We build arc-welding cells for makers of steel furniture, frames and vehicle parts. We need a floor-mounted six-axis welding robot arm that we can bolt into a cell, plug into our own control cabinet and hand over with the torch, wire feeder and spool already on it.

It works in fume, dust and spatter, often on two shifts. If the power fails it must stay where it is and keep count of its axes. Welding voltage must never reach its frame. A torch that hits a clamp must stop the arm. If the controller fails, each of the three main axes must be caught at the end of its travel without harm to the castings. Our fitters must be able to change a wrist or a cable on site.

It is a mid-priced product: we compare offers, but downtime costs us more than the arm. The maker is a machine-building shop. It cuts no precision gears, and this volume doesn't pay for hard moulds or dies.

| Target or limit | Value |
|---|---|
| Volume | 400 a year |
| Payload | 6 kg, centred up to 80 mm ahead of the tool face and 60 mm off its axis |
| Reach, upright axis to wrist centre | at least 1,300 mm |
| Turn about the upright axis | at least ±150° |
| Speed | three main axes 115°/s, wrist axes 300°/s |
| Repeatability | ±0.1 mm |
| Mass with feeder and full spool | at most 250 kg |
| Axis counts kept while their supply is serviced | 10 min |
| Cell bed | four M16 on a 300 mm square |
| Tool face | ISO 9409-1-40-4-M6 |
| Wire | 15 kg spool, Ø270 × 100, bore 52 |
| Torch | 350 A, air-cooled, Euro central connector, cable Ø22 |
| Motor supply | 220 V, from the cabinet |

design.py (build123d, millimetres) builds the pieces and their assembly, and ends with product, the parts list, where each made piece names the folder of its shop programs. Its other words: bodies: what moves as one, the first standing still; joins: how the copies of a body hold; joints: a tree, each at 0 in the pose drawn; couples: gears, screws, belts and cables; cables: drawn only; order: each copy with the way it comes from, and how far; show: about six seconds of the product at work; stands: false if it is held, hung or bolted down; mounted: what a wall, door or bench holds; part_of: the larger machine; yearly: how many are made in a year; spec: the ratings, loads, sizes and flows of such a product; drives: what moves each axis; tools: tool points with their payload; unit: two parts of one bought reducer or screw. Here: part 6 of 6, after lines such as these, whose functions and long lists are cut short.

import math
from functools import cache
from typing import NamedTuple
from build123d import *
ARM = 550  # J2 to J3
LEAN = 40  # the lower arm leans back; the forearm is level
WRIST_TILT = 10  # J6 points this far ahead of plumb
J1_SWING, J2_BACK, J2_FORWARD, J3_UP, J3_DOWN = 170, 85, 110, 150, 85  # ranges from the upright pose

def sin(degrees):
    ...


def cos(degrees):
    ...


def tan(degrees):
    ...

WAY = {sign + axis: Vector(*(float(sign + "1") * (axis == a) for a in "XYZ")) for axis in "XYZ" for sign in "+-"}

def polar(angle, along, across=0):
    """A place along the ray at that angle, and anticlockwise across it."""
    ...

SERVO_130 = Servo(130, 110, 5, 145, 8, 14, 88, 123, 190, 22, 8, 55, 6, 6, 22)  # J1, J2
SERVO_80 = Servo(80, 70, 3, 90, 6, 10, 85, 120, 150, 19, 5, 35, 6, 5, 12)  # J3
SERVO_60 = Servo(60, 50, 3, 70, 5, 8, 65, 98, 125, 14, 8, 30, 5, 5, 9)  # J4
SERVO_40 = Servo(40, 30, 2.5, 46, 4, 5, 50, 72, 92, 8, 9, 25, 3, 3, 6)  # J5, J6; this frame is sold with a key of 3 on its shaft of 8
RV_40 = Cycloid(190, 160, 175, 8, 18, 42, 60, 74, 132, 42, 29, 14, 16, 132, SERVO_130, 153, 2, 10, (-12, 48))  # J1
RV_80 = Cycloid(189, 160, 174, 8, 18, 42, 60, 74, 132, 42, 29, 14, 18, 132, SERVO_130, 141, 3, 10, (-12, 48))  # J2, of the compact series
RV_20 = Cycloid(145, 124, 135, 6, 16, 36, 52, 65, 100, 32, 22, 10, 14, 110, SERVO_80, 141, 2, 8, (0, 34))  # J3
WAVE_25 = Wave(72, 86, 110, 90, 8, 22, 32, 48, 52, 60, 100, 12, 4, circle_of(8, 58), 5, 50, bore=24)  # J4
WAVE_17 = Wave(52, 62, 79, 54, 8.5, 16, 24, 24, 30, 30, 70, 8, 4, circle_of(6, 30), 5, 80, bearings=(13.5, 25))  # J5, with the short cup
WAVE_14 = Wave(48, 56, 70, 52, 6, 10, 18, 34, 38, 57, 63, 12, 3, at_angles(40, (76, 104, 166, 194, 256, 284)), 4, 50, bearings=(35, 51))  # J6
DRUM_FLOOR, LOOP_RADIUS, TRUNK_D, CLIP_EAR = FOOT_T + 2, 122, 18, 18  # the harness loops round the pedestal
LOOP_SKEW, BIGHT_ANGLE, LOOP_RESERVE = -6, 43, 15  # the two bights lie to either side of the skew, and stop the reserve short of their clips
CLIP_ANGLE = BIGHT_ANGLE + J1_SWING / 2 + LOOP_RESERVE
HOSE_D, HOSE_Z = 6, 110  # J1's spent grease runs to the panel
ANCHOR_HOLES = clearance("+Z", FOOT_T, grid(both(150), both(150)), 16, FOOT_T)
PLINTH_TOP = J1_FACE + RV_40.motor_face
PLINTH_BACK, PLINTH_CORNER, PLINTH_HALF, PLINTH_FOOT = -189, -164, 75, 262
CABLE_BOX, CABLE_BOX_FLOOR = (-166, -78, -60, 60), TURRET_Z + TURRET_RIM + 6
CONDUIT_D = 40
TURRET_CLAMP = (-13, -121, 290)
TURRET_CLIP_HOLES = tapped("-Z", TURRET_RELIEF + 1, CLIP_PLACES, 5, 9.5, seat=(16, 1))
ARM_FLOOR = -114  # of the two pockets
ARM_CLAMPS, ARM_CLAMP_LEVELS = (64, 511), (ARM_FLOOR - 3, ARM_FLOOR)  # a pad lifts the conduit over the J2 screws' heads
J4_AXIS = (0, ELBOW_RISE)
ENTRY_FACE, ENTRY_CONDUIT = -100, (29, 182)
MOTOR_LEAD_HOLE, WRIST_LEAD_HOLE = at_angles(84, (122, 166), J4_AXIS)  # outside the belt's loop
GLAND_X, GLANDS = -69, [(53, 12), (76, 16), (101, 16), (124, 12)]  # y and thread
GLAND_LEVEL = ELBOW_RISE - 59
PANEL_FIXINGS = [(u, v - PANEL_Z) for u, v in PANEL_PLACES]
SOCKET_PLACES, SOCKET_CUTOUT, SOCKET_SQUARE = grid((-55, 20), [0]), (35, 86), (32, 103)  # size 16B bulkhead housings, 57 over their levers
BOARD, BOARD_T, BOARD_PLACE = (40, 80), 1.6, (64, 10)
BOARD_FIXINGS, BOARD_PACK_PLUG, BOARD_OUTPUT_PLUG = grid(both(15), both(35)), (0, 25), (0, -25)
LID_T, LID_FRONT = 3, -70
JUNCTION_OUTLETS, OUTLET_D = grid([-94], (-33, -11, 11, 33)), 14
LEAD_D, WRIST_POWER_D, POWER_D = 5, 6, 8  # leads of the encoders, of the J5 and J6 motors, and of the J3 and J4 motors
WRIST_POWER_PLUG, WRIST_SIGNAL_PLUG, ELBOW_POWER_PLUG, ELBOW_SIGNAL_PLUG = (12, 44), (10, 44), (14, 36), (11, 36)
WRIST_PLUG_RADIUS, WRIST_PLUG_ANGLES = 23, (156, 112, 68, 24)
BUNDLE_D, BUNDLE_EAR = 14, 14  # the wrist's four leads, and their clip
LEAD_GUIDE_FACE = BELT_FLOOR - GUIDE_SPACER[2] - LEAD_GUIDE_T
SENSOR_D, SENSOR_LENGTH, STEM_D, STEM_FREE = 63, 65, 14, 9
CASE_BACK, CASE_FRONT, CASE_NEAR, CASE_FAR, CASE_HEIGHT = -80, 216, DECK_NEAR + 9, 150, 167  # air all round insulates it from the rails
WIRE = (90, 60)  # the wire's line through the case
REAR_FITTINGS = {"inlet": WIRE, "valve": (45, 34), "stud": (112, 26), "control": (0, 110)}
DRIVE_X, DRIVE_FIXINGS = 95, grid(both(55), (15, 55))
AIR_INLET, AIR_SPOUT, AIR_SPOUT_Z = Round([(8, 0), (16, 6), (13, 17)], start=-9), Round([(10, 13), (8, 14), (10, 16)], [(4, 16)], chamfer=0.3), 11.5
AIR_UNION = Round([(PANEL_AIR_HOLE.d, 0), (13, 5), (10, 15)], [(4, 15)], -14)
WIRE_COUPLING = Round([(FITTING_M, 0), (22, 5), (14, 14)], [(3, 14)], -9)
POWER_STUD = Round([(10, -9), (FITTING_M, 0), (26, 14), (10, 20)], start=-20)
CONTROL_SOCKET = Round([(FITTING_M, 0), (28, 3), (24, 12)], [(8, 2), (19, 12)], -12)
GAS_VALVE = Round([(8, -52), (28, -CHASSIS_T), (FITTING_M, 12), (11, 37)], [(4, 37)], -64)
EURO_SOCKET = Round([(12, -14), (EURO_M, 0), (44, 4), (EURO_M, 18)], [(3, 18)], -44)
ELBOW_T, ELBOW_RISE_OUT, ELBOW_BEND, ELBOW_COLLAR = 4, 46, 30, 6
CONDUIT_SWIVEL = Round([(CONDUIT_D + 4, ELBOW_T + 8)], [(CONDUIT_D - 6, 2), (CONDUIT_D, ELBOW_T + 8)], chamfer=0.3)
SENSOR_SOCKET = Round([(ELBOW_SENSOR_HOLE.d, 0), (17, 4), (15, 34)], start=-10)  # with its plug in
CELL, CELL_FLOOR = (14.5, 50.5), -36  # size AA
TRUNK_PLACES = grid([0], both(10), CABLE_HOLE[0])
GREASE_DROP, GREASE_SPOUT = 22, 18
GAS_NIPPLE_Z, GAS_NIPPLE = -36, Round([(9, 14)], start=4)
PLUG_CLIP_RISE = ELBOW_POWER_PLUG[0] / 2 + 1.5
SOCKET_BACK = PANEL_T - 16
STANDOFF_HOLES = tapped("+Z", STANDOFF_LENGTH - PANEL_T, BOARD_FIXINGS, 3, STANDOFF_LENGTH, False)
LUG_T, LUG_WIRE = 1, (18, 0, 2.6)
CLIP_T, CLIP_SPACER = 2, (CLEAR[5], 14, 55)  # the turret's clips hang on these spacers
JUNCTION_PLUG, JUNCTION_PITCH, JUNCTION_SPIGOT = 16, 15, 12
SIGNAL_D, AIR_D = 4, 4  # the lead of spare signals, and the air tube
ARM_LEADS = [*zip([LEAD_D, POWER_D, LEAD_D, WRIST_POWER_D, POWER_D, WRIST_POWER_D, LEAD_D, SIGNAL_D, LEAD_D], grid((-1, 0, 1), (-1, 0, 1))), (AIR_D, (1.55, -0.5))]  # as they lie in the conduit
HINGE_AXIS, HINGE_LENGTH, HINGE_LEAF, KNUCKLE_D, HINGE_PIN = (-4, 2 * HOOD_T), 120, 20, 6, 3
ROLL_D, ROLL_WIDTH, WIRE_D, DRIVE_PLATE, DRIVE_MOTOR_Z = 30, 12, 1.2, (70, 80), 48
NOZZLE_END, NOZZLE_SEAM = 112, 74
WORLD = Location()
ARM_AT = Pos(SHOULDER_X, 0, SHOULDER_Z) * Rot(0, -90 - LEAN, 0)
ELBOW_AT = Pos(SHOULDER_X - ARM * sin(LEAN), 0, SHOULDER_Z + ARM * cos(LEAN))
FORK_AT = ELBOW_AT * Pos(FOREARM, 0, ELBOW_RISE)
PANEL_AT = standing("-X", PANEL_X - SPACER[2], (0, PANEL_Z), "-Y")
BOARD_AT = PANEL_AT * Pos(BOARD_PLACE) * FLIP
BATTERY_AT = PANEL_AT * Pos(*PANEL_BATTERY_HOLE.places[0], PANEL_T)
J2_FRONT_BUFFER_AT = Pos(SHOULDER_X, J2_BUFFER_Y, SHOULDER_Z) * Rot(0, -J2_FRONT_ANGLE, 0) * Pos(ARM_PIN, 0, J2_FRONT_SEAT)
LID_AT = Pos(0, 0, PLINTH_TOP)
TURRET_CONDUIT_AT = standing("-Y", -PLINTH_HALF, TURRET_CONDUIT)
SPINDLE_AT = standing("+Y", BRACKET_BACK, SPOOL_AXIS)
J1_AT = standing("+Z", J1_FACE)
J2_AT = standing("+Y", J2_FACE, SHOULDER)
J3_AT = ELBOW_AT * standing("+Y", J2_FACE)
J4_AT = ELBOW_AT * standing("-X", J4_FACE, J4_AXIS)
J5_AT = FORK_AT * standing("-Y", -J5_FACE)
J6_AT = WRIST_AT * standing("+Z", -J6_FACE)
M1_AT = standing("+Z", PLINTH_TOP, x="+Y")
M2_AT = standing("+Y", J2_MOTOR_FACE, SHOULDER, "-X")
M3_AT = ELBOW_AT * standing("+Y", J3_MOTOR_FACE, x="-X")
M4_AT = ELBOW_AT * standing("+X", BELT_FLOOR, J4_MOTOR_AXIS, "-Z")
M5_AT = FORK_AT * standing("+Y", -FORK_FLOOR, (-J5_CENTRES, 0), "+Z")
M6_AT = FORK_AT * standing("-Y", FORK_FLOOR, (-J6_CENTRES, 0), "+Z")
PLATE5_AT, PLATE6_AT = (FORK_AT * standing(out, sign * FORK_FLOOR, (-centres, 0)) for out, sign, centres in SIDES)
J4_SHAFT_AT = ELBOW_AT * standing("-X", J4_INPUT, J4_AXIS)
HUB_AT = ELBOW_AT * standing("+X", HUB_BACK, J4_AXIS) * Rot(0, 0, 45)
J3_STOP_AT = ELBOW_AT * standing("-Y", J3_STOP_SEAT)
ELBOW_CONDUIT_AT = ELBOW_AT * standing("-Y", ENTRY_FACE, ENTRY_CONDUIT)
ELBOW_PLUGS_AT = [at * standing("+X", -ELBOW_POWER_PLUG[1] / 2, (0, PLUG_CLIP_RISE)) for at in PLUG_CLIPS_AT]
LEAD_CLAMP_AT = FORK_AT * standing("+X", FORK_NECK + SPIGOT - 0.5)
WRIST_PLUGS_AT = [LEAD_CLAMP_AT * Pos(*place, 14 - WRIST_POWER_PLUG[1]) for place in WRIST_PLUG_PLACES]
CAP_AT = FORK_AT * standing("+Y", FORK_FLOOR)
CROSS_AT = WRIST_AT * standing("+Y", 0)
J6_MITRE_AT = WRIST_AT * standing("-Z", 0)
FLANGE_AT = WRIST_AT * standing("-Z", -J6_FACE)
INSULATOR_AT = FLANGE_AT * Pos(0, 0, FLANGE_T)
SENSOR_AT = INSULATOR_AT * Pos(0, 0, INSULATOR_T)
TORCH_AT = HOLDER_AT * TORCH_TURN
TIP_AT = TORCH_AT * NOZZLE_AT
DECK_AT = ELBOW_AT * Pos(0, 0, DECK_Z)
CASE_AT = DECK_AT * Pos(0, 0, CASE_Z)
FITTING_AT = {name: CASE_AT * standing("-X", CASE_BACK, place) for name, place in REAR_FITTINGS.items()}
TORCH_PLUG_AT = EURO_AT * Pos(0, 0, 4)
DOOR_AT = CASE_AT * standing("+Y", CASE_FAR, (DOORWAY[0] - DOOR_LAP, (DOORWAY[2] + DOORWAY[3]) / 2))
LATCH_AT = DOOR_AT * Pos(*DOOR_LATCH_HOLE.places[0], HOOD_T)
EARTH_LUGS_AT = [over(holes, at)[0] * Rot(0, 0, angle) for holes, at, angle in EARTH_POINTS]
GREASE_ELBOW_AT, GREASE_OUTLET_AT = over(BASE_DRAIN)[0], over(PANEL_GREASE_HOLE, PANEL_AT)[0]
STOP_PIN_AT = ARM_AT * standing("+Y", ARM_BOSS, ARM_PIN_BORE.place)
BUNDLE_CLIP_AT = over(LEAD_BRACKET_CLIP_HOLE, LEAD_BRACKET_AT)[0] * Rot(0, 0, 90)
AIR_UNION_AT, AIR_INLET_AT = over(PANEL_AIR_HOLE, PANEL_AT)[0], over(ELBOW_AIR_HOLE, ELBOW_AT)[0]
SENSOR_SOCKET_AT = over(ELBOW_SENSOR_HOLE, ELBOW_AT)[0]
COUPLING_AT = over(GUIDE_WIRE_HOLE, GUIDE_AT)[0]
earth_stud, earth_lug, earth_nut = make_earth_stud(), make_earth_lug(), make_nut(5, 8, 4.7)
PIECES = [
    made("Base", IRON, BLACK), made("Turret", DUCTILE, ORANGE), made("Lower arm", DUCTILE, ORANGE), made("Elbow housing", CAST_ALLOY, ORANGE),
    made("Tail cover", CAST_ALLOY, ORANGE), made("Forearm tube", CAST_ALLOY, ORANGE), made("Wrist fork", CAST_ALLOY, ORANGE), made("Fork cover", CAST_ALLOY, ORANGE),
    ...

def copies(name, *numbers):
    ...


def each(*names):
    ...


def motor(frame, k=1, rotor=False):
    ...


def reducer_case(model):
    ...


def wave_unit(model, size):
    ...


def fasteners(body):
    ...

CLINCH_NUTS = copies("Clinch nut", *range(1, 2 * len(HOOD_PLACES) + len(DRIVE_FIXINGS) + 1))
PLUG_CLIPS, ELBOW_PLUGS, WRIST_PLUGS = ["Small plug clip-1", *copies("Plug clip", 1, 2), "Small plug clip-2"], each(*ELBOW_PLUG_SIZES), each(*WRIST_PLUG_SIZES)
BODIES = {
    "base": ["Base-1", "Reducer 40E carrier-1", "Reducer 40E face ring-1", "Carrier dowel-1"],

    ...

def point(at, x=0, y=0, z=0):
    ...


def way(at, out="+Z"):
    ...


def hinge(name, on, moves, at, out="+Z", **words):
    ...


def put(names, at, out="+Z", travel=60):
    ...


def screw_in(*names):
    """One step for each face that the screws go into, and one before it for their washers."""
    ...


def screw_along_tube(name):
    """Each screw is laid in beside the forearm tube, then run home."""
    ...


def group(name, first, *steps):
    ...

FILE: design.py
def main_drive(joint, model, frame, k, at, motor_at):
    """Reducer and motor go into their housing from opposite sides."""
    return [group(f"{joint} reducer", [*reducer_case(model), f"Reducer {model} carrier-1"], put([f"Reducer {model} case ring-1"], at),
                  put([f"Reducer {model} face ring-1"], at, "-Z")),
            put([f"@{joint} reducer"], at, "-Z", 150), *screw_in(f"{joint} case screw"),
            group(f"{joint} motor", motor(frame, k, True), put([f"Servo {frame} ring-{k}"], motor_at, "-Z", 80), put([f"Reducer {model} input gear-1"], motor_at, "-Z", 80),
                  *screw_in(f"{joint} gear screw")),
            put([f"@{joint} motor"], motor_at, travel=200), *screw_in(f"{joint} motor screw")]


def wrist_drive(joint, k, plate_at):
    return [group(f"{joint} motor", [f"Wrist motor plate-{k}"], put(motor(40, k, True), plate_at, "-Z"), *screw_in(f"{joint} motor screw"), put([f"Wrist pulley-{k}"], plate_at)),
            put([f"@{joint} motor"], plate_at, travel=130)]


def earth_stud(k, at):
    """The stud is pressed in from the outside of its sheet; lug, washer and nut go on inside."""
    return [put([f"Earth stud-{k}"], at), *(put([f"Earth {part}-{k}"], at, "-Z") for part in ("lug", "washer", "nut"))]


ORDER = [
    group("turret", ["Turret-1"], *main_drive("J1", "40E", 130, 1, J1_AT, M1_AT), *main_drive("J2", "80N", 130, 2, J2_AT, M2_AT),
          *screw_in("J1 grease plug", "Turret plug", "Eye plug"), put(["J2 stop block-1"], WORLD, "-Y"), *screw_in("J2 stop screw"), put(["J2 buffer-1"], WORLD), put(["J2 buffer-2"], J2_FRONT_BUFFER_AT),
          put(copies("Clip spacer", 1, 2), WORLD, "-Z"), put(copies("Harness clip", 3, 4), WORLD, "-Z"), *screw_in("Turret clip screw"),
          put(["Junction block-1", "Earth lug-4"], WORLD, travel=260), *screw_in("Junction screw", "Turret earth screw")),
    group("column", ["Base-1"], put([*copies("Harness clip", 1, 2), "Earth lug-3", "Carrier dowel-1"], WORLD, travel=230), *screw_in("Clip screw", "Base earth screw"),
          put(copies("Shelf post", 1, 2, 3, 4), WORLD, travel=230), put(["Harness shelf-1"], WORLD, travel=100), *screw_in("Shelf screw"),
          group("J1 stop", ["J1 stop block-1"], put(["Stop pad-1"], WORLD, "-Y"), put(["Stop pad-2"], WORLD, "+Y")),
          put(["J1 stop key-1"], WORLD), put(["@J1 stop"], WORLD), *screw_in("J1 stop screw"),
          put(["@turret"], WORLD, travel=120), *screw_in("J1 carrier screw"), put(["Grease elbow-1"], GREASE_ELBOW_AT, travel=200)),
    {"put": ["@column"]},
    *[{"put": [f"{name}-{k + 1}"], "path": [[0, 0, 50], [*place, 0]]} for name in ("Anchor washer", "Anchor") for k, place in enumerate(ANCHOR_HOLES.places)],
    group("panel", ["Connector panel-1"], put(copies("Standoff", 1, 2, 3, 4), PANEL_AT), *earth_stud(1, PANEL_AT), put(copies("Panel socket", 1, 2), PANEL_AT),
          *screw_in("Socket screw"),
          group("cell board", ["Battery board-1"], put(["Backup capacitor-1"], BOARD_AT)),
          put(["Grease outlet-1"], PANEL_AT, "-Z"), put(["@cell board"], PANEL_AT, "-Z"), *screw_in("J1 drain plug", "Board screw"), put(each("Battery holder", "Air union"), PANEL_AT),
          put(["Panel gasket-1"], PANEL_AT, "-Z"), put(copies("Panel spacer", *range(1, len(PANEL_FIXINGS) + 1)), PANEL_AT, "-Z")),
    put(["@panel"], PANEL_AT, travel=100), *screw_in("Panel screw"), put(["Battery cell-1"], PANEL_AT, travel=80), put(["Battery cap-1"], PANEL_AT),
    group("lid", ["Turret lid-1"], *earth_stud(2, LID_AT)),
    put(["@lid"], WORLD, travel=260), *screw_in("Lid screw"),
    put(["Conduit elbow-1"], TURRET_CONDUIT_AT, travel=120), *screw_in("Turret conduit screw"),
    put(["Conduit clamp-1"], WORLD, travel=260), *screw_in("Turret clamp screw"),

    group("arm", ["Lower arm-1"], put(["Stop pin-1"], STOP_PIN_AT), put(["Stop sleeve-1"], STOP_PIN_AT), put(["Carrier dowel-2", "J3 dowel-1"], WORLD, "+Y"), *screw_in("Arm grease plug")),
    put(["@arm"], WORLD, "-Y", 120), *screw_in("J2 carrier screw"),
    group("elbow", ["Elbow housing-1"], *main_drive("J3", "20E", 80, 1, J3_AT, M3_AT), *screw_in("J3 grease plug"),
          put(["Service socket-1"], WORLD, "+X", 120), put(each("Angled plug", "Angled plug nut"), WORLD, "+X", 120),
          put(each("Zero plate", "Rating plate", "Service plug", "Air inlet"), WORLD, "-Y"), put(["Sensor socket-1"], WORLD, "+Y"),
          put(["J3 stop block-1"], J3_STOP_AT), *screw_in("J3 stop screw"), put(copies("J3 buffer", 1, 2), J3_STOP_AT), put([*copies("Gland", 1, 2), *copies("Power gland", 1, 2)], WORLD, "-Z", 20),
          put(each("Motor grommet", "Wrist grommet"), J4_AT, travel=80),
          group("J4 reducer", wave_unit(25, WAVE_25), put(["J4 distance ring-1"], J4_AT),
                group("J4 shaft", ["J4 drive shaft-1"], put(each("Bearing 6810 inner", "Bearing 6810 outer"), J4_AT, "-Z")), put(["@J4 shaft"], J4_AT), *screw_in("J4 shaft screw"),
                put(["Bearing 6806 inner-1", "Bearing 6806 outer-1"], J4_AT), put(["J4 key-1"], J4_SHAFT_AT, "+X")),
          put(["@J4 reducer"], WORLD, "+X", 260), *screw_in("J4 case screw"),
          put(["J4 shaft pulley-1"], J4_AT, travel=80), put(["J4 shaft nut-1"], J4_AT),
          put(["J4 motor plate-1"], J4_AT, travel=80), *screw_in("J4 plate screw"), put(motor(60, 1, True), M4_AT, travel=220), *screw_in("J4 motor screw"),
          put(["J4 motor pulley-1"], J4_AT), put(["J4 belt-1"], J4_AT), put(["J4 pulley washer-1"], J4_AT), *screw_in("J4 pulley screw"),
          put(["J4 lip seal-1"], HUB_AT), group("hub", ["J4 hub-1"], put(["Guard tube-1"], HUB_AT, "-Z"), put(["Tube dowel-1"], HUB_AT)),
          put(["@hub"], HUB_AT, travel=260), *screw_in("Hub screw"),
          group("lead guide", ["Lead guide-1"], put(PLUG_CLIPS, J4_AT), put(ELBOW_PLUGS, WORLD)),
          put(copies("Guide spacer", 1, 2, 3), J4_AT, travel=80), put(["@lead guide"], J4_AT), *screw_in("Lead guide screw"),
          put(["Tail cover-1"], J4_AT), *screw_in("Tail cover screw"), put(["Conduit swivel-1"], ELBOW_CONDUIT_AT), *screw_in("Elbow conduit screw")),
    put(["@elbow"], WORLD, "+Y", 150), *screw_in("J3 carrier screw"),
    put(copies("Conduit clamp", 2, 3), WORLD, "-Y", 80), *screw_in("Arm clamp screw"),
    group("lead bracket", ["Lead bracket-1"], put(["Bracket nut-1"], HUB_AT, "+Y")),
    put(["@lead bracket"], HUB_AT), *screw_in("Lead bracket screw"), put(["Bundle clip-1"], HUB_AT, "-Y"), *screw_in("Bundle clip screw"),
    put(["Forearm tube-1"], WORLD, "+X", 100), *screw_along_tube("Tube root screw"),

    group("wrist", ["Wrist fork-1"], put(["Wrist body-1"], WORLD, "+X", 130), put(wave_unit(17, WAVE_17), J5_AT), *screw_in("J5 case screw", "J5 output screw"),
          group("trunnion", ["Trunnion-1"], put(["Cross shaft seal-1"], CROSS_AT, "-Z"), put(["Bearing 698 inner-1", "Bearing 698 outer-1"], CROSS_AT, "-Z"),
                put(["Cross shaft-1"], CROSS_AT, travel=80), put(["Bearing 698 inner-2", "Bearing 698 outer-2"], CROSS_AT), put(["Cross shim-1"], CROSS_AT),
                put(["Mitre shim-1"], CROSS_AT, "-Z"), put(each("Mitre key", "Cross shaft key"), CROSS_AT, "+X"), put(["Mitre gear-1"], CROSS_AT, "-Z"), *screw_in("Cross gear screw")),
          put(["@trunnion"], CROSS_AT, travel=80), *screw_in("Trunnion screw"),
          put(["Bearing 6806 inner-2", "Bearing 6806 outer-2"], CAP_AT), put(["Bearing cap-1"], CAP_AT), *screw_in("Bearing cap screw"),
          group("J6 reducer", wave_unit(14, WAVE_14), put(["Mitre shim-2"], J6_AT), put(["Mitre key-2"], J6_AT, "+X"), put(["Mitre gear-2"], J6_AT), *screw_in("J6 gear screw")),
          put(["@J6 reducer"], J6_AT, "-Z", 90), *screw_in("J6 case screw", "Wrist grease plug"),
          group("tool flange", ["Tool flange-1"], put(["Dowel-1"], FLANGE_AT)), put(["@tool flange"], FLANGE_AT), *screw_in("Flange screw"),
          *wrist_drive("J5", 1, PLATE5_AT), *wrist_drive("J6", 2, PLATE6_AT), *screw_in("Wrist plate screw"),
          put(["J5 pulley-1"], J5_AT), put(["J5 belt-1"], J5_AT), put(copies("Wrist pulley washer", 1, 4), J5_AT),
          put(["Wrist pulley-3"], CAP_AT), put(["J6 belt-1"], CAP_AT), put(copies("Wrist pulley washer", 2, 3), CAP_AT),
          *screw_in("J5 motor pulley screw", "J6 motor pulley screw", "J5 pulley screw", "Cross pulley screw"),
          put(["Fork cover-1"], J5_AT), put(["Fork cover-2"], CAP_AT), *screw_in("Fork cover screw", "Fork clip screw"),
          put(["Lead clamp-1", "Tube dowel-2"], WORLD, "-X"), put(WRIST_PLUGS, WORLD, "-X")),
    put(["@wrist"], WORLD, "+X"), *screw_along_tube("Tube neck screw"),

    put(["Insulator-1"], FLANGE_AT), *screw_in("Insulator screw"),
    put(each("Collision sensor", "Sensor stem", "Sensor switch box"), FLANGE_AT), *screw_in("Sensor screw"),
    put(["Torch holder-1"], FLANGE_AT), *screw_in("Stem screw"), put(["Torch pin-1"], TORCH_AT, "+X"),
    put(each("Torch body", "Torch collar", "Torch neck", "Torch sleeve", "Gas diffuser", "Contact tip", "Gas nozzle"), TORCH_AT, "+X"), put(["Holder cap-1"], TORCH_AT, "+X"),
    *screw_in("Holder cap screw", "Holder clip screw"),

    put(copies("Feeder post", 1, 2, 3, 4), WORLD),
    group("bracket", ["Feeder deck-1"], put(["Feeder rail-1"], WORLD, "-Y"), put(["Feeder rail-2"], WORLD, "+Y")),
    put(["@bracket"], WORLD), *screw_in("Post screw"), put(copies("Insulating bar", 1, 2), WORLD), *screw_in("Rail screw"),
    group("chassis", ["Feeder chassis-1"], put(CLINCH_NUTS[:4], WORLD, "+Y", 20), put(CLINCH_NUTS[4:8], WORLD, "-Y", 20), put(CLINCH_NUTS[8:], WORLD, "-Z", 20)),
    put(["@chassis"], WORLD), *screw_in("Chassis screw"),
    put(each("Wire coupling", "Power stud", "Control socket"), WORLD, "-X"), put(["Gas valve-1"], WORLD, "+X"), put(["Fitting nut-2"], WORLD, "-X"),
    put(copies("Fitting nut", 1, 3, 4), WORLD, "+X"),
    put(["Euro socket-1"], WORLD, "+X"), put(["Euro socket nut-1"], WORLD, "-X"),
    put(["Wire drive-1", *copies("Feed roll", 1, 2, 3, 4)], WORLD, travel=180), *screw_in("Wire drive screw"),
    group("door", ["Feeder door-1"], put(each("Hinge moving leaf", "Hinge fixed leaf"), DOOR_AT), put(each("Latch housing", "Latch knob"), DOOR_AT), put(["Latch nut-1"], DOOR_AT, "-Z")),
    group("hood", ["Feeder hood-1"], put(["@door"], DOOR_AT), put(["Latch cam-1"], DOOR_AT, "-Z"), *screw_in("Latch screw")),
    put(["@hood"], WORLD, travel=180), *screw_in("Hood screw"), put(each("Torch plug", "Torch plug collar"), WORLD, "+X"),

    group("spool bracket", ["Spool bracket-1"], put(each("Spool hub spindle", "Spool hub sleeve"), SPINDLE_AT), put(["Wire guide-1"], SPINDLE_AT),
          *screw_in("Spindle screw", "Guide screw"),
          put(["Wire coupling-2"], COUPLING_AT)),
    put(["@spool bracket"], WORLD, "+Y", 150), *screw_in("Spool bracket screw"),
    put(each("Wire spool", "Wire coil"), SPINDLE_AT, travel=140), put(["Spool hub nut-1"], SPINDLE_AT), put(["Spool guard-1"], SPINDLE_AT, travel=100),
    *[put([f"Guard {part}-1"], SPINDLE_AT) for part in ("bush", "cushion", "washer", "knob")],
]

# ---------------------------------------------------------------- cables: a way is a list of (body, point)
def on(body, at, *points):
    return [(body, (at * Pos(p)).position) for p in points]


def cable(d, finish, stations):
    return {"d": d, "finish": finish, "through": [[body, [round(v, 2) for v in p], [round(v, 4) for v in heading.normalized()]] for body, p, heading in stations]}


def smooth(points, first, last):
    """Stations of a cable that runs smoothly through the points; first and last are its headings at the ends."""
    spans = [b[1] - a[1] for a, b in zip(points, points[1:])]
    headings = [Vector(first), *(a * (b.length / a.length) + b * (a.length / b.length) for a, b in zip(spans, spans[1:])), Vector(last)]
    return [(*p, heading) for p, heading in zip(points, headings)]


def hanging(d, points, first, last, finish="black rubber"):
    return cable(d, finish, smooth(points, first, last))


def laid(d, corners, finish="black rubber", thickest=0, then=()):
    """A cable in straight runs, bent at the corners to 3.2 diameters, its own or those of its bundle's thickest; then it goes on through those stations."""
    spans = [b[1] - a[1] for a, b in zip(corners, corners[1:])]
    legs = [0, *(3.2 * max(d, thickest) * math.tan(math.radians(a.get_angle(b)) / 2) for a, b in zip(spans, spans[1:])), 0]
    stations = []
    for k, span in enumerate(spans):
        share = min(1, span.length / max(legs[k] + legs[k + 1], 1))
        ends = [(corners[k][0], corners[k][1] + span.normalized() * legs[k] * share, span), (corners[k + 1][0], corners[k + 1][1] - span.normalized() * legs[k + 1] * share, span)]
        stations += ends if (ends[1][1] - ends[0][1]).length > 1 else [ends[k == len(spans) - 1]]
    return cable(d, finish, [b for a, b in zip([None, *stations], stations) if not a or (b[1] - a[1]).length > 0.01] + [*then])


def beside(corners, shift):
    """The same way, shifted within a bundle; shift is square to the first run."""
    shift, runs = Vector(shift), [(b[1] - a[1]).normalized() for a, b in zip(corners, corners[1:])]
    shifted = []
    for (body, p), a, b in zip(corners, runs[:1] + runs, runs + runs[-1:]):
        lead = shift.dot(b) / (1 + a.dot(b))
        shifted.append((body, p + shift - a * lead))
        shift -= (a + b) * lead
    return shifted


def trunk(socket, side, rise, slack):
    """From a panel socket through a slack loop, which is penned under the shelf and lets the panel come out, to the base's clip; then in a rolling loop round the pedestal
    to the turret's clip, and up to the junction block. The rolling loop's bight travels half as far as J1, and its greased upper run sags onto the shelf."""
    def on_loop(body, angle, z, climb):
        turned = LOOP_SKEW + side * angle
        return body, Vector(*polar(turned, LOOP_RADIUS), z), Vector(*polar(turned, 0, -side * cos(climb)), sin(climb))

    half, clip = (LOOP_TOP - CLIP_Z) / 2, on_loop("base", CLIP_ANGLE + 3, CLIP_Z, 0)
    bight = [on_loop("base" if climb < 90 else "turret", BIGHT_ANGLE - math.degrees(half * sin(climb) / LOOP_RADIUS), CLIP_Z + half * (1 - cos(climb)), climb)
             for climb in range(0, 181, 45)]
    run, place, top = [CLIP_ANGLE - 3, (CLIP_ANGLE + BIGHT_ANGLE) / 2], TRUNK_PLACES[side > 0], CABLE_BOX_FLOOR - JUNCTION_SPIGOT
    upright = sorted({min(LOOP_TOP + math.dist(place, tuple(clip[1])[:2]), top), top})
    return cable(TRUNK_D, "black rubber", [*smooth([*on("base", PANEL_AT, (SOCKET_PLACES[socket][0], rise, SOCKET_BACK)), *on("base", WORLD, *slack), clip[:2]], (1, 0, 0), clip[2]),
                                           *(on_loop("base", angle, CLIP_Z, 0) for angle in run), *bight,
                                           *(on_loop("turret", angle, LOOP_TOP, 180) for angle in (*run[::-1], CLIP_ANGLE + 3)),
                                           *(("turret", Vector(*place, z), WAY["+Z"]) for z in upright)])


def plug(body, motor_at, socket, straight=0):
    """The last run of a lead, into a motor's socket."""
    return on(body, motor_at, *([socket + (straight, 0, 0)] if straight else []), socket)


def from_lid(outlet, height, *points):
    x, y = JUNCTION_OUTLETS[outlet]
    return on("turret", WORLD, (x, y, PLINTH_TOP + LID_T + 1), (x, y, height), *points)


CLIP_Z, LOOP_TOP = DRUM_FLOOR + CLIP_T + TRUNK_D / 2, TURRET_CLIP_HOLES.level - CLIP_SPACER[2] - CLIP_T - TRUNK_D / 2
CONDUIT_OUTLET, SWIVEL_OUTLET = (ELBOW_BEND + ELBOW_COLLAR, 0, ELBOW_RISE_OUT), CONDUIT_SWIVEL.outside[0][1]
CONDUIT_Y = ARM_FLOOR - CONDUIT_D / 2
# At J3 the conduit leaves the arm near the axis and arches over to its swivel, so that it clears the arm and keeps its length over the whole range.
CONDUIT = [*on("turret", TURRET_CONDUIT_AT, CONDUIT_OUTLET), *on("turret", Pos(TURRET_CLAMP), *((x, 0, CONDUIT_D / 2) for x in (-14, 14))),
           *on("turret", WORLD, (52, -136, 304), (104, -166, 297)),
           *on("lower arm", WORLD, (160, -180, 320), (187, -168, 378), (176, -146, 426)),
           *on("lower arm", ARM_AT, (ARM_CLAMPS[0] - 8, CONDUIT_Y - 3.3, 0), (ARM_CLAMPS[0] + 12, CONDUIT_Y - 3, 0), (ARM_CLAMPS[0] + 46, CONDUIT_Y, 0), (170, CONDUIT_Y + 11, 0), (400, CONDUIT_Y + 11, 0), (ARM_CLAMPS[1] - 10, CONDUIT_Y, 0),
               (ARM_CLAMPS[1] + 6, CONDUIT_Y, 0), (ARM - 4, -140, 0), (ARM + 30, -180, 0)),
           *on("elbow", ELBOW_AT, (-14, -252, 66), (4, -256, 136), (26, -196, 180)), *on("elbow", ELBOW_CONDUIT_AT, (0, 0, SWIVEL_OUTLET))]


def out_of_turret(d, u, v, pitch=8.5):
    """From a plug of the junction block into the conduit elbow's bend."""
    face, bend = JUNCTION_PLUG - PLINTH_HALF, ELBOW_RISE_OUT - ELBOW_BEND
    points = on("turret", TURRET_CONDUIT_AT, (u * JUNCTION_PITCH, v * JUNCTION_PITCH, face), (u * pitch, v * pitch, -14), (u * pitch, v * pitch, bend),
                (ELBOW_BEND, v * pitch, ELBOW_RISE_OUT - u * pitch))
    return cable(d, "black rubber", [(*p, WAY[heading]) for p, heading in zip(points, ("-Y", "-Y", "-Y", "+X"))])


def into_elbow(u, v):
    return on("elbow", ELBOW_CONDUIT_AT, (u, v, SWIVEL_OUTLET), (u, v, -10))


TO_PLUGS = [*into_elbow(1, 8), *on("elbow", ELBOW_AT, (ENTRY_CONDUIT[0] + 1, *MOTOR_LEAD_HOLE), (-80.5, *MOTOR_LEAD_HOLE))]
TO_WRIST = [*into_elbow(-1, -8), *on("elbow", ELBOW_AT, (ENTRY_CONDUIT[0] - 3, *WRIST_LEAD_HOLE), (-86, *WRIST_LEAD_HOLE), (-86, *J4_AXIS), (-20, *J4_AXIS)),
            *on("forearm", BUNDLE_CLIP_AT, (8, -BUNDLE_EAR, BUNDLE_D / 2 + CLIP_T))]
ELBOW_LEADS = [(LEAD_D, (0, 0, -6)), (POWER_D, (4.1, 0, 0)), (POWER_D, (-4.1, 0, 0)), (LEAD_D, (0, 0, 6))]  # J4 signal, J3 power, J4 power, J3 signal; place in the bundle
WRIST_LEADS = [(LEAD_D, (-2.6, 0, 3)), (WRIST_POWER_D, (-3.1, 0, -2.5)), (WRIST_POWER_D, (3.1, 0, -2.5)), (LEAD_D, (2.6, 0, 3))]  # J6 signal, J5 power, J6 power, J5 signal
SPARE_STEPS, SPARE_STEP, SPARE_SLOPE, SPARE_RAMP = 10, 54, 69, 31  # the service loop: steps of so many degrees, their slope to the axis, and the length of the first and last


def behind_guide(y, shift):
    return beside(TO_PLUGS + on("elbow", ELBOW_AT, (-80.5, y, MOTOR_LEAD_HOLE[1])), shift)


def elbow_leads(k, *tail):
    """The harness comes through its grommet and behind the lead guide to a plug; the motor's lead goes on from there, and was laid through its gland before it got its plugs."""
    (d, shift), y = ELBOW_LEADS[k], GLANDS[k][0]
    above = on("elbow", ELBOW_AT, (LEAD_GUIDE_FACE - PLUG_CLIP_RISE, y, MOTOR_LEAD_HOLE[1] + shift[2]))
    return [laid(d, behind_guide(y - 33, shift) + above + on("elbow", ELBOW_PLUGS_AT[k], (0, 0, ELBOW_POWER_PLUG[1])), thickest=POWER_D),
            laid(d, [*on("elbow", ELBOW_PLUGS_AT[k], (0, 0, 0), (0, 0, -7)), *on("elbow", ELBOW_AT, (GLAND_X, y, GLAND_LEVEL + 13)), *sum(tail, [])])]


def service_loop(k):
    """One and a half turns in the forearm tube, which give 150 of spare: the wrist is plugged in, or drawn off, with its plugs in the open."""
    rise = WRIST_PLUG_RADIUS * math.radians(SPARE_STEP) / tan(SPARE_SLOPE)
    plug_z, stations = (LEAD_CLAMP_AT.inverse() * WRIST_PLUGS_AT[k]).position.Z, []
    for step, back in enumerate([0, *(SPARE_RAMP + n * rise for n in range(SPARE_STEPS - 1)), 2 * SPARE_RAMP + (SPARE_STEPS - 2) * rise]):
        angle, slope = WRIST_PLUG_ANGLES[k] - step * SPARE_STEP, SPARE_SLOPE * (0 < step < SPARE_STEPS)
        at = LEAD_CLAMP_AT * Pos(*polar(angle, WRIST_PLUG_RADIUS), plug_z - back)
        stations.insert(0, ("forearm", at.position, (at * Pos(*polar(angle, 0, sin(slope)), cos(slope))).position - at.position))
    return stations


def wrist_leads(k, motor_at, outlet, *over_motors):
    """The harness twists in the guard tube as far as its clip, and goes through its service loop to a plug in the fork's neck; the motor's flying lead comes over the motors."""
    (d, shift), (x, y, z), end = WRIST_LEADS[k], point(FORK_AT.inverse() * motor_at * Pos(outlet)), WRIST_POWER_PLUG[1]
    return [laid(d, beside(TO_WRIST, shift), then=service_loop(k)),
            laid(d, [*on("forearm", FORK_AT, (x - 5, y, z - 2.8), *over_motors), *on("forearm", WRIST_PLUGS_AT[k], (0, 0, end + 7), (0, 0, end))])]


def earth_wire(body, lug, way):
    return laid(3.5, on(body, EARTH_LUGS_AT[lug], LUG_WIRE, (33, *LUG_WIRE[1:])) + way, "#8fb32a plastic")


def in_feeder(d, finish, *points):
    return laid(d, on("elbow", CASE_AT, *points), finish)


def inner_end(name, shape, ahead=0):
    return (CASE_BACK - shape.start + ahead, *REAR_FITTINGS[name])


EURO_TAIL, NIPPLE_X = (CASE_FRONT + EURO_SOCKET.start, *WIRE), CASE_FRONT + GAS_NIPPLE_Z
BOARD_TOP = STANDOFF_HOLES.level + BOARD_T
CORES = ((-1, "red plastic"), (1, "black plastic"))
COIL_AT, COIL_RADIUS, COIL_PITCH, COIL_TURNS = FORK_AT * Pos(57, 0, -73) * Rot(0, 73, 0), 3, 6, 13
SENSOR_CORD = [*on("flange", SENSOR_AT, (SENSOR_D / 2, 0, 16), (SENSOR_D / 2 + 5, 0, -2), (SENSOR_D / 2 + 4, 0, -24)),
               *on("flange", COIL_AT, *((COIL_RADIUS * cos(120 * k), COIL_RADIUS * sin(120 * k), COIL_PITCH * k / 3) for k in range(3 * COIL_TURNS))),
               *on("flange", FORK_AT, (148, 0, -49)), *on("flange", TORCH_AT, (-15, 0, 133))]

# Rails, all from the control cabinet through the two panel sockets unless said:
#   220 V three-phase from six servo drivers: power trunk, junction block, each motor's power lead, with inline plugs for J3 to J6 behind the tail cover and in the fork's neck.
#     J1 and J2 are limited to 14 A on 4 x 1.5 mm2; J3 to 7 A and J4 to 5 A on 4 x 0.75 mm2; J5 and J6 to 3 A on 4 x 0.5 mm2, as their flying leads are.
#   24 V, 3.5 A from the brake outputs: a pair in each power lead. The cabinet's stop circuit cuts the drivers and this rail.
#   24 V of that stop circuit, through the stop button and the collision sensor's break contact: signal trunk, junction block, signal lead, sensor socket, and a lead
#     that is tied to the far rail and goes on inside the torch cable's sleeve.
#   5 V, 0.6 A and the serial lines of the six encoders: signal trunk, junction block, each encoder's lead.
#   3.6 V, 0.3 mA from the cell through its board: a pair in the signal trunk keeps the turn counts. The cell is changed from outside, and the board's capacitor bridges the gap.
#   24 V, 1 A of spare signals for the tool: signal trunk, junction block, signal lead, service socket.
#   Protective earth: power socket to panel and base; power trunk and junction block to turret and lid.
#   A core in each power lead earths its motor and, through the motor's bare seat, the elbow housing or the fork.
#   24 V, 5 A from the welding source to the control socket: wire drive motor and gas valve.
#   Welding current, 350 A, from the source to the power stud: Euro socket, torch cable, contact tip. The feeder's case stands on insulating bars and isn't earthed.
# Air for the tool, 6 bar: panel union, a tube in the signal trunk's sleeve, the junction block's coupling, a tube in the conduit, and the elbow's self-sealing fitting.
# Shielding gas runs from the valve through the blue hose, the Euro socket and the torch cable to the diffuser.
# The source's own lines to the feeder are left out with the source
CABLES = [
    trunk(0, 1, 30, [(-132, 15, 159), (-123, 0, 161), (-106, -36, 155), (-89, -74, 98), (-102, -24, 35), (-106, -7, 32), (-109, 12, 32)]),
    trunk(1, -1, 0, [(-134, -18, 132), (-115, -7, 142), (-74, 64, 146), (-90, 108, 87), (-129, 76, 39), (-143, 24, 33), (-139, -1, 35)]),
    laid(9, from_lid(1, 393, (JUNCTION_OUTLETS[1][0], 125, 393)) + plug("turret", M1_AT, SERVO_130.power, 38)),
    laid(7, from_lid(0, 414, (-88, 70, 424), (-56, 125, 486)) + plug("turret", M1_AT, SERVO_130.signal, 38)),
    laid(9, from_lid(3, 364, (JUNCTION_OUTLETS[3][0], 107, 364), (20, 107, 364)) + plug("turret", M2_AT, SERVO_130.power, 38)),
    laid(7, from_lid(2, 378, (JUNCTION_OUTLETS[2][0], 200, 378), (20, 200, 378)) + plug("turret", M2_AT, SERVO_130.signal, 38)),
    *[out_of_turret(d, u, v) for d, (u, v) in ARM_LEADS],
    hanging(CONDUIT_D, CONDUIT, (1, 0, 0), (0, 1, 0), "black plastic"),  # corrugated, with those nine leads and the air tube inside
    *elbow_leads(0, on("elbow", ELBOW_AT, (GLAND_X, GLANDS[0][0], 57)), plug("elbow", M4_AT, SERVO_60.signal, 59)),
    *elbow_leads(1, on("elbow", ELBOW_AT, (GLAND_X, GLANDS[1][0], 62), (-96, 80, 36)), plug("elbow", M3_AT, SERVO_80.power, 44)),
    *elbow_leads(2, on("elbow", ELBOW_AT, (GLAND_X, GLANDS[2][0], 46)), plug("elbow", M4_AT, SERVO_60.power, 70)),
    *elbow_leads(3, on("elbow", ELBOW_AT, (GLAND_X, GLANDS[3][0], 66), (-104, 136, 34), (-110, 150, -34), (-74, 157, -34)), plug("elbow", M3_AT, SERVO_80.signal, 22)),
    *wrist_leads(0, M6_AT, SERVO_40.signal, (-188.5, -36, 23.2), (-207, -21, 9.4)), *wrist_leads(1, M5_AT, SERVO_40.power, (-196, -10, 23.2)),
    *wrist_leads(2, M6_AT, SERVO_40.power, (-196, 10, 23.2)), *wrist_leads(3, M5_AT, SERVO_40.signal, (-150, 36, 23.2), (-176, 21, 23.2), (-197, 21, 23.2)),
    *[laid(1.6, [*on("base", BATTERY_AT, (u, 0, CELL_FLOOR - 4), (u, 0, CELL_FLOOR - 14)), *on("base", BOARD_AT * Pos(BOARD_PACK_PLUG), (u, 0, 45), (u, 0, BOARD_TOP + 4))], colour)
      for u, colour in CORES],
    *[laid(1.6, [*on("base", BOARD_AT * Pos(BOARD_OUTPUT_PLUG), (u, 0, BOARD_TOP + 4), (u, 0, 30 + u)),
                 *on("base", PANEL_AT * Pos(SOCKET_PLACES[1]), (8 - u, 30, -30 - u), (8 - u, 30, SOCKET_BACK))], colour) for u, colour in CORES],
    laid(AIR_D, [*on("base", AIR_UNION_AT, (0, 0, AIR_UNION.start), (0, 0, -52)), *on("base", PANEL_AT * Pos(SOCKET_PLACES[1]), (12, 0, -52), (12, 0, -20))], "blue plastic"),
    laid(AIR_D, [*on("elbow", ELBOW_CONDUIT_AT, (10, -10, SWIVEL_OUTLET), (10, -10, -70)), *on("elbow", AIR_INLET_AT, (0, 0, -43), (0, 0, AIR_INLET.start))], "blue plastic"),
    laid(SIGNAL_D, on("elbow", ELBOW_CONDUIT_AT, (10, -3, SWIVEL_OUTLET), (10, -3, -18), (23, -1, -18))),  # the signal lead, to the service socket
    laid(3, [*on("elbow", ELBOW_CONDUIT_AT, (23, 3, -18), (12, 5, -18), (10, 13, -50)), *behind_guide(86, (5.2, 0, 5.5))[2:],
             *on("elbow", SENSOR_SOCKET_AT, (0, -24, -32), (0, 0, -24), (0, 0, SENSOR_SOCKET.start))], thickest=POWER_D),  # its pair for the collision sensor
    laid(3.5, [*on("elbow", SENSOR_SOCKET_AT, (0, 0, 34), (0, 0, 52)), *on("elbow", DECK_AT, (-70, 212, 7), (-70, 168, 7), (203, 168, 7)),
               *on("elbow", CASE_AT, (203, 168, WIRE[1]), (265, 168, WIRE[1]), (265, WIRE[0] + 21, WIRE[1]))]),  # from there to the torch plug
    earth_wire("base", 0, on("base", PANEL_AT, (-18, 17, -34), (-44, 0, -34), (-44, 0, SOCKET_BACK))),
    earth_wire("turret", 1, on("turret", WORLD, (-112, -14, 327), (-112, -50, 327), (-153, -44, 327), (-153, -44, 278), (-153, 0, 278))),
    earth_wire("base", 2, on("base", WORLD, (-118, 33, 84), (-112, -44, 80), (-160, -20, 84)) + on("base", PANEL_AT, (-62, -30, -50), (-62, -30, SOCKET_BACK))),
    earth_wire("turret", 3, on("turret", WORLD, (-139, 0, 278))),
    laid(HOSE_D, [*on("base", GREASE_ELBOW_AT, (-GREASE_SPOUT, 0, GREASE_DROP), (-42, 0, GREASE_DROP)),
                  *on("base", WORLD, (-42, 0, HOSE_Z), (-104, 0, HOSE_Z), (-112, -56, 104), (-156, -56, 66)),
                  *on("base", GREASE_OUTLET_AT, (0, 0, 62), (0, 0, 20))], "white plastic"),
    hanging(22, [*on("elbow", TORCH_PLUG_AT, (0, 0, 14), (0, 0, 138), (0, 0, 141)), *on("elbow", FORK_AT, (-246, 96, 140)),
                 *on("forearm", FORK_AT, (-166, 106, 78), (-102, 108, 54), (-34, 100, 70)), *on("wrist", FORK_AT, (65, 60, 92)),
                 *on("flange", FORK_AT, (145, 22, 80), (189, 5, 22)), *on("flange", TORCH_AT, (0, 0, 139), (0, 0, 136), (0, 0, 110))], (1, 0, 0), way(TORCH_AT, "-Z")),
    hanging(3.5, SENSOR_CORD, way(SENSOR_AT, "-Z"), (1, 0, -0.3)),
    hanging(9, [*on("turret", COUPLING_AT, (0, 0, 14), (0, 0, 90)), *on("turret", WORLD, (-400, 305, 692), (-645, 270, 677), (-857, 220, 720)),
                *on("elbow", WORLD, (-902, 190, 824), (-840, 155, 948), (-574, 105, 1095)), *on("elbow", FITTING_AT["inlet"], (0, 0, 150), (0, 0, 14))], way(COUPLING_AT), (1, 0, 0)),  # wire conduit
    laid(WIRE_D, [*on("turret", SPINDLE_AT, (-90, 79, 40)), *on("turret", COUPLING_AT, (0, 0, -40), (0, 0, 14))], "copper"),
    in_feeder(WIRE_D, "copper", inner_end("inlet", WIRE_COUPLING), EURO_TAIL),
    in_feeder(5, "black rubber", inner_end("control", CONTROL_SOCKET), inner_end("control", CONTROL_SOCKET, 40), (DRIVE_X, -30, 110), (DRIVE_X, -30, DRIVE_MOTOR_Z + 31)),
    in_feeder(3, "black rubber", inner_end("control", CONTROL_SOCKET), inner_end("control", CONTROL_SOCKET, 14), (-50, 45, 90), (-50, 45, REAR_FITTINGS["valve"][1] + 14)),
    in_feeder(14, "black rubber", inner_end("stud", POWER_STUD), (140, *REAR_FITTINGS["stud"]), (190, WIRE[0] + 3, WIRE[1] - 5)),  # 50 mm2
    in_feeder(6, "blue plastic", inner_end("valve", GAS_VALVE), inner_end("valve", GAS_VALVE, 24), (30, 40, 100), (NIPPLE_X, 40, 100), (NIPPLE_X, 40, WIRE[1]),
              (NIPPLE_X, WIRE[0] - 14, WIRE[1])),
]


FLANGE_DOWN = 90 - WRIST_TILT
product = {
    "name": "Six-axis welding robot",
    "yearly": 400,
    "pieces": {name: words for some in PIECES for name, words in some.items()},
    "bodies": {body: members + fasteners(body) for body, members in BODIES.items()},
    "joins": [
        *[[pad, "J1 stop block-1", "glue"] for pad in copies("Stop pad", 1, 2)],
        *[[plate, "Elbow housing-1", "glue"] for plate in each("Zero plate", "Rating plate")],
        *[[standoff, "Connector panel-1", "press"] for standoff in copies("Standoff", 1, 2, 3, 4)],
        *[[rail, "Feeder deck-1", "weld"] for rail in copies("Feeder rail", 1, 2)],
        *[[nut, "Feeder chassis-1", "press"] for nut in CLINCH_NUTS],
        *[[pad, "J3 stop block-1", "glue"] for pad in copies("J3 buffer", 1, 2)],
        ["J2 buffer-1", "J2 stop block-1", "glue"],
        ["J2 buffer-2", "Turret-1", "glue"],
        ["Backup capacitor-1", "Battery board-1", "glue"],
        ["Stop sleeve-1", "Stop pin-1", "glue"],
        ["Bracket nut-1", "Lead bracket-1", "press"],
        *[[piece, "Elbow housing-1", "press"] for piece in each("Motor grommet", "Wrist grommet")],
        *[[pin, "Lower arm-1", "press"] for pin in ("Stop pin-1", "Carrier dowel-2", "J3 dowel-1")],
        *[[clip, "Lead guide-1", "snap"] for clip in PLUG_CLIPS],
        *[[plug, clip, "clamp"] for plug, clip in zip(ELBOW_PLUGS, PLUG_CLIPS)],
        *[[plug, "Lead clamp-1", "press"] for plug in WRIST_PLUGS],
        ["Lead clamp-1", "Wrist fork-1", "press"],
        ["Carrier dowel-1", "Base-1", "press"],
        ["Tube dowel-1", "J4 hub-1", "press"],
        ["Tube dowel-2", "Wrist fork-1", "press"],
        ["Torch pin-1", "Torch holder-1", "press"],
        ["Cross shaft seal-1", "Trunnion-1", "press"],
        ["Hinge fixed leaf-1", "Feeder hood-1", "weld"],
        ["Hinge moving leaf-1", "Feeder door-1", "weld"],
        ["Earth stud-1", "Connector panel-1", "press"],
        ["Earth stud-2", "Turret lid-1", "press"],
        ["Guard tube-1", "J4 hub-1", "glue"],
        ["J4 lip seal-1", "Elbow housing-1", "press"],
        ["Dowel-1", "Tool flange-1", "press"],
    ],
    # The ranges are the controller's. The buffers catch J1 to J3 a degree beyond them.
    # The controller also bars the mixed poses in which the feeder's deck would meet the J1 motor, or the torch the arm or base.
    "joints": [
        hinge("J1", "base", "turret", J1_AT, range=[-J1_SWING, J1_SWING]),
        hinge("J2", "turret", "lower arm", J2_AT, range=[LEAN - J2_BACK, LEAN + J2_FORWARD]),
        hinge("J3", "lower arm", "elbow", J3_AT, range=[-J3_UP - LEAN, J3_DOWN - LEAN]),
        hinge("J4", "elbow", "forearm", J4_AT, "-Z", range=[-180, 180]),
        hinge("J5", "forearm", "wrist", FORK_AT, "+Y", range=[-135 - FLANGE_DOWN, 135 - FLANGE_DOWN]),
        hinge("J6", "wrist", "flange", FLANGE_AT, range=[-360, 360]),
        hinge("J1 rotor", "turret", "J1 rotor", M1_AT), hinge("J2 rotor", "turret", "J2 rotor", M2_AT), hinge("J3 rotor", "elbow", "J3 rotor", M3_AT),
        hinge("J4 shaft", "elbow", "J4 shaft", J4_AT, "-Z"), hinge("J4 rotor", "elbow", "J4 rotor", M4_AT),
        hinge("J5 input", "forearm", "J5 input", J5_AT, "-Z"), hinge("J5 rotor", "forearm", "J5 rotor", M5_AT),
        hinge("J6 input", "wrist", "J6 input", J6_MITRE_AT), hinge("cross shaft", "wrist", "cross shaft", CROSS_AT), hinge("J6 rotor", "forearm", "J6 rotor", M6_AT, "-Z"),
        hinge("spool", "turret", "spool", SPINDLE_AT, holds_by=["Spool hub sleeve-1", "Spool hub spindle-1"]),
        hinge("door", "elbow", "door", DOOR_AT * Pos(HINGE_AXIS[0], 0, HINGE_AXIS[1]), "-Y", range=[0, 181], after={"latch": 90}, holds_by="hand"),
        hinge("latch", "door", "latch", LATCH_AT, range=[0, 90], holds_by=["Latch knob-1", "Latch housing-1"]),
    ],
    "couples": [
        {"follows": "J1 rotor", "drive": "J1", "ratio": -RV_40.ratio, "between": ["Reducer 40E input gear-1", "Reducer 40E carrier-1"], "unit": True},
        {"follows": "J2 rotor", "drive": "J2", "ratio": RV_80.ratio, "between": ["Reducer 80N input gear-1", "Reducer 80N carrier-1"], "unit": True},
        {"follows": "J3 rotor", "drive": "J3", "ratio": -RV_20.ratio, "between": ["Reducer 20E input gear-1", "Reducer 20E carrier-1"], "unit": True},
        {"follows": "J4 shaft", "drive": "J4", "ratio": -WAVE_25.ratio, "between": ["Wave 25 generator-1", "Wave 25 flexspline-1"], "unit": True},
        {"follows": "J4 rotor", "drive": "J4 shaft", "between": ["J4 motor pulley-1", "J4 shaft pulley-1"], "belt": "J4 belt-1"},
        {"follows": "J5 input", "drive": "J5", "ratio": -WAVE_17.ratio, "between": ["Wave 17 generator-1", "Wave 17 flexspline-1"], "unit": True},
        {"follows": "J5 rotor", "drive": "J5 input", "between": ["Wrist pulley-1", "J5 pulley-1"], "belt": "J5 belt-1"},
        {"follows": "J6 input", "drive": "J6", "ratio": -WAVE_14.ratio, "between": ["Wave 14 generator-1", "Wave 14 flexspline-1"], "unit": True},
        {"follows": "cross shaft", "drive": "J6 input", "ratio": -1, "between": ["Mitre gear-1", "Mitre gear-2"]},
        {"follows": "J6 rotor", "drive": "cross shaft", "between": ["Wrist pulley-2", "Wrist pulley-3"], "belt": "J6 belt-1"},
    ],
    # Rated is the lesser of the reducer's catalogue torque and the motor's through its gearing at 80 %; peak is the lesser of the reducer's limit and the driver's.
    # J2's reducer is rated 784 N m, and 700 at full speed: the motor sets that axis's figures.
    "drives": [
        {"joint": "J1", "by": ["Servo 130 stator-1", "Servo 130 rotor-1"], "rated": 412, "peak": 1029, "speed": 130, "brake": True},
        {"joint": "J2", "by": ["Servo 130 stator-2", "Servo 130 rotor-2"], "rated": 540, "peak": 1080, "speed": 130, "brake": True},
        {"joint": "J3", "by": ["Servo 80 stator-1", "Servo 80 rotor-1"], "rated": 167, "peak": 412, "speed": 130, "brake": True},
        {"joint": "J4", "by": ["Servo 60 stator-1", "Servo 60 rotor-1"], "rated": 38, "peak": 98, "speed": 330, "brake": True},
        {"joint": "J5", "by": ["Servo 40 stator-1", "Servo 40 rotor-1"], "rated": 15, "peak": 29, "speed": 360, "brake": True},
        {"joint": "J6", "by": ["Servo 40 stator-2", "Servo 40 rotor-2"], "rated": 7, "peak": 23, "speed": 600, "brake": True, "with": "J5"},
    ],
    "tools": [{"on": "Tool flange-1", "at": point(INSULATOR_AT), "payload_kg": 6}],
    "cables": CABLES,
    "order": ORDER,
    "show": [
        {"move": {"J1": -25, "J2": 55, "J3": -25, "J5": -30}, "seconds": 1.4},
        {"move": {"J1": 25, "J4": 15, "J6": 50, "spool": 90}, "seconds": 2.4, "steady": True},
        {"move": {"J2": 20, "J3": -40, "J4": -60, "J5": -50, "J6": -90}, "seconds": 1.2},
        {"move": {"J1": 0, "J2": 0, "J3": 0, "J4": 0, "J5": 0, "J6": 0}, "seconds": 1.3},
    ],
    "stands": False,
    "mounted": ["Base-1"],
    "part_of": "arc welding cell",  # with the control cabinet, the welding source and the steel bed that the foot is bolted to
    "spec": {
        "grams": 210000,  # 180 kg arm; feeder, full spool and torch are estimated at 30 kg
        "volts": 220,
        "mates": [["Tool flange-1", "PCD 40"]],
        "flows": [{"of": "argon", "bar": 0.5, "in": point(TORCH_AT, 0, 0, 100), "out": point(TIP_AT, 6, 0, NOZZLE_END - 8), "bore": 2}],  # shields the arc; through the torch
    },
}
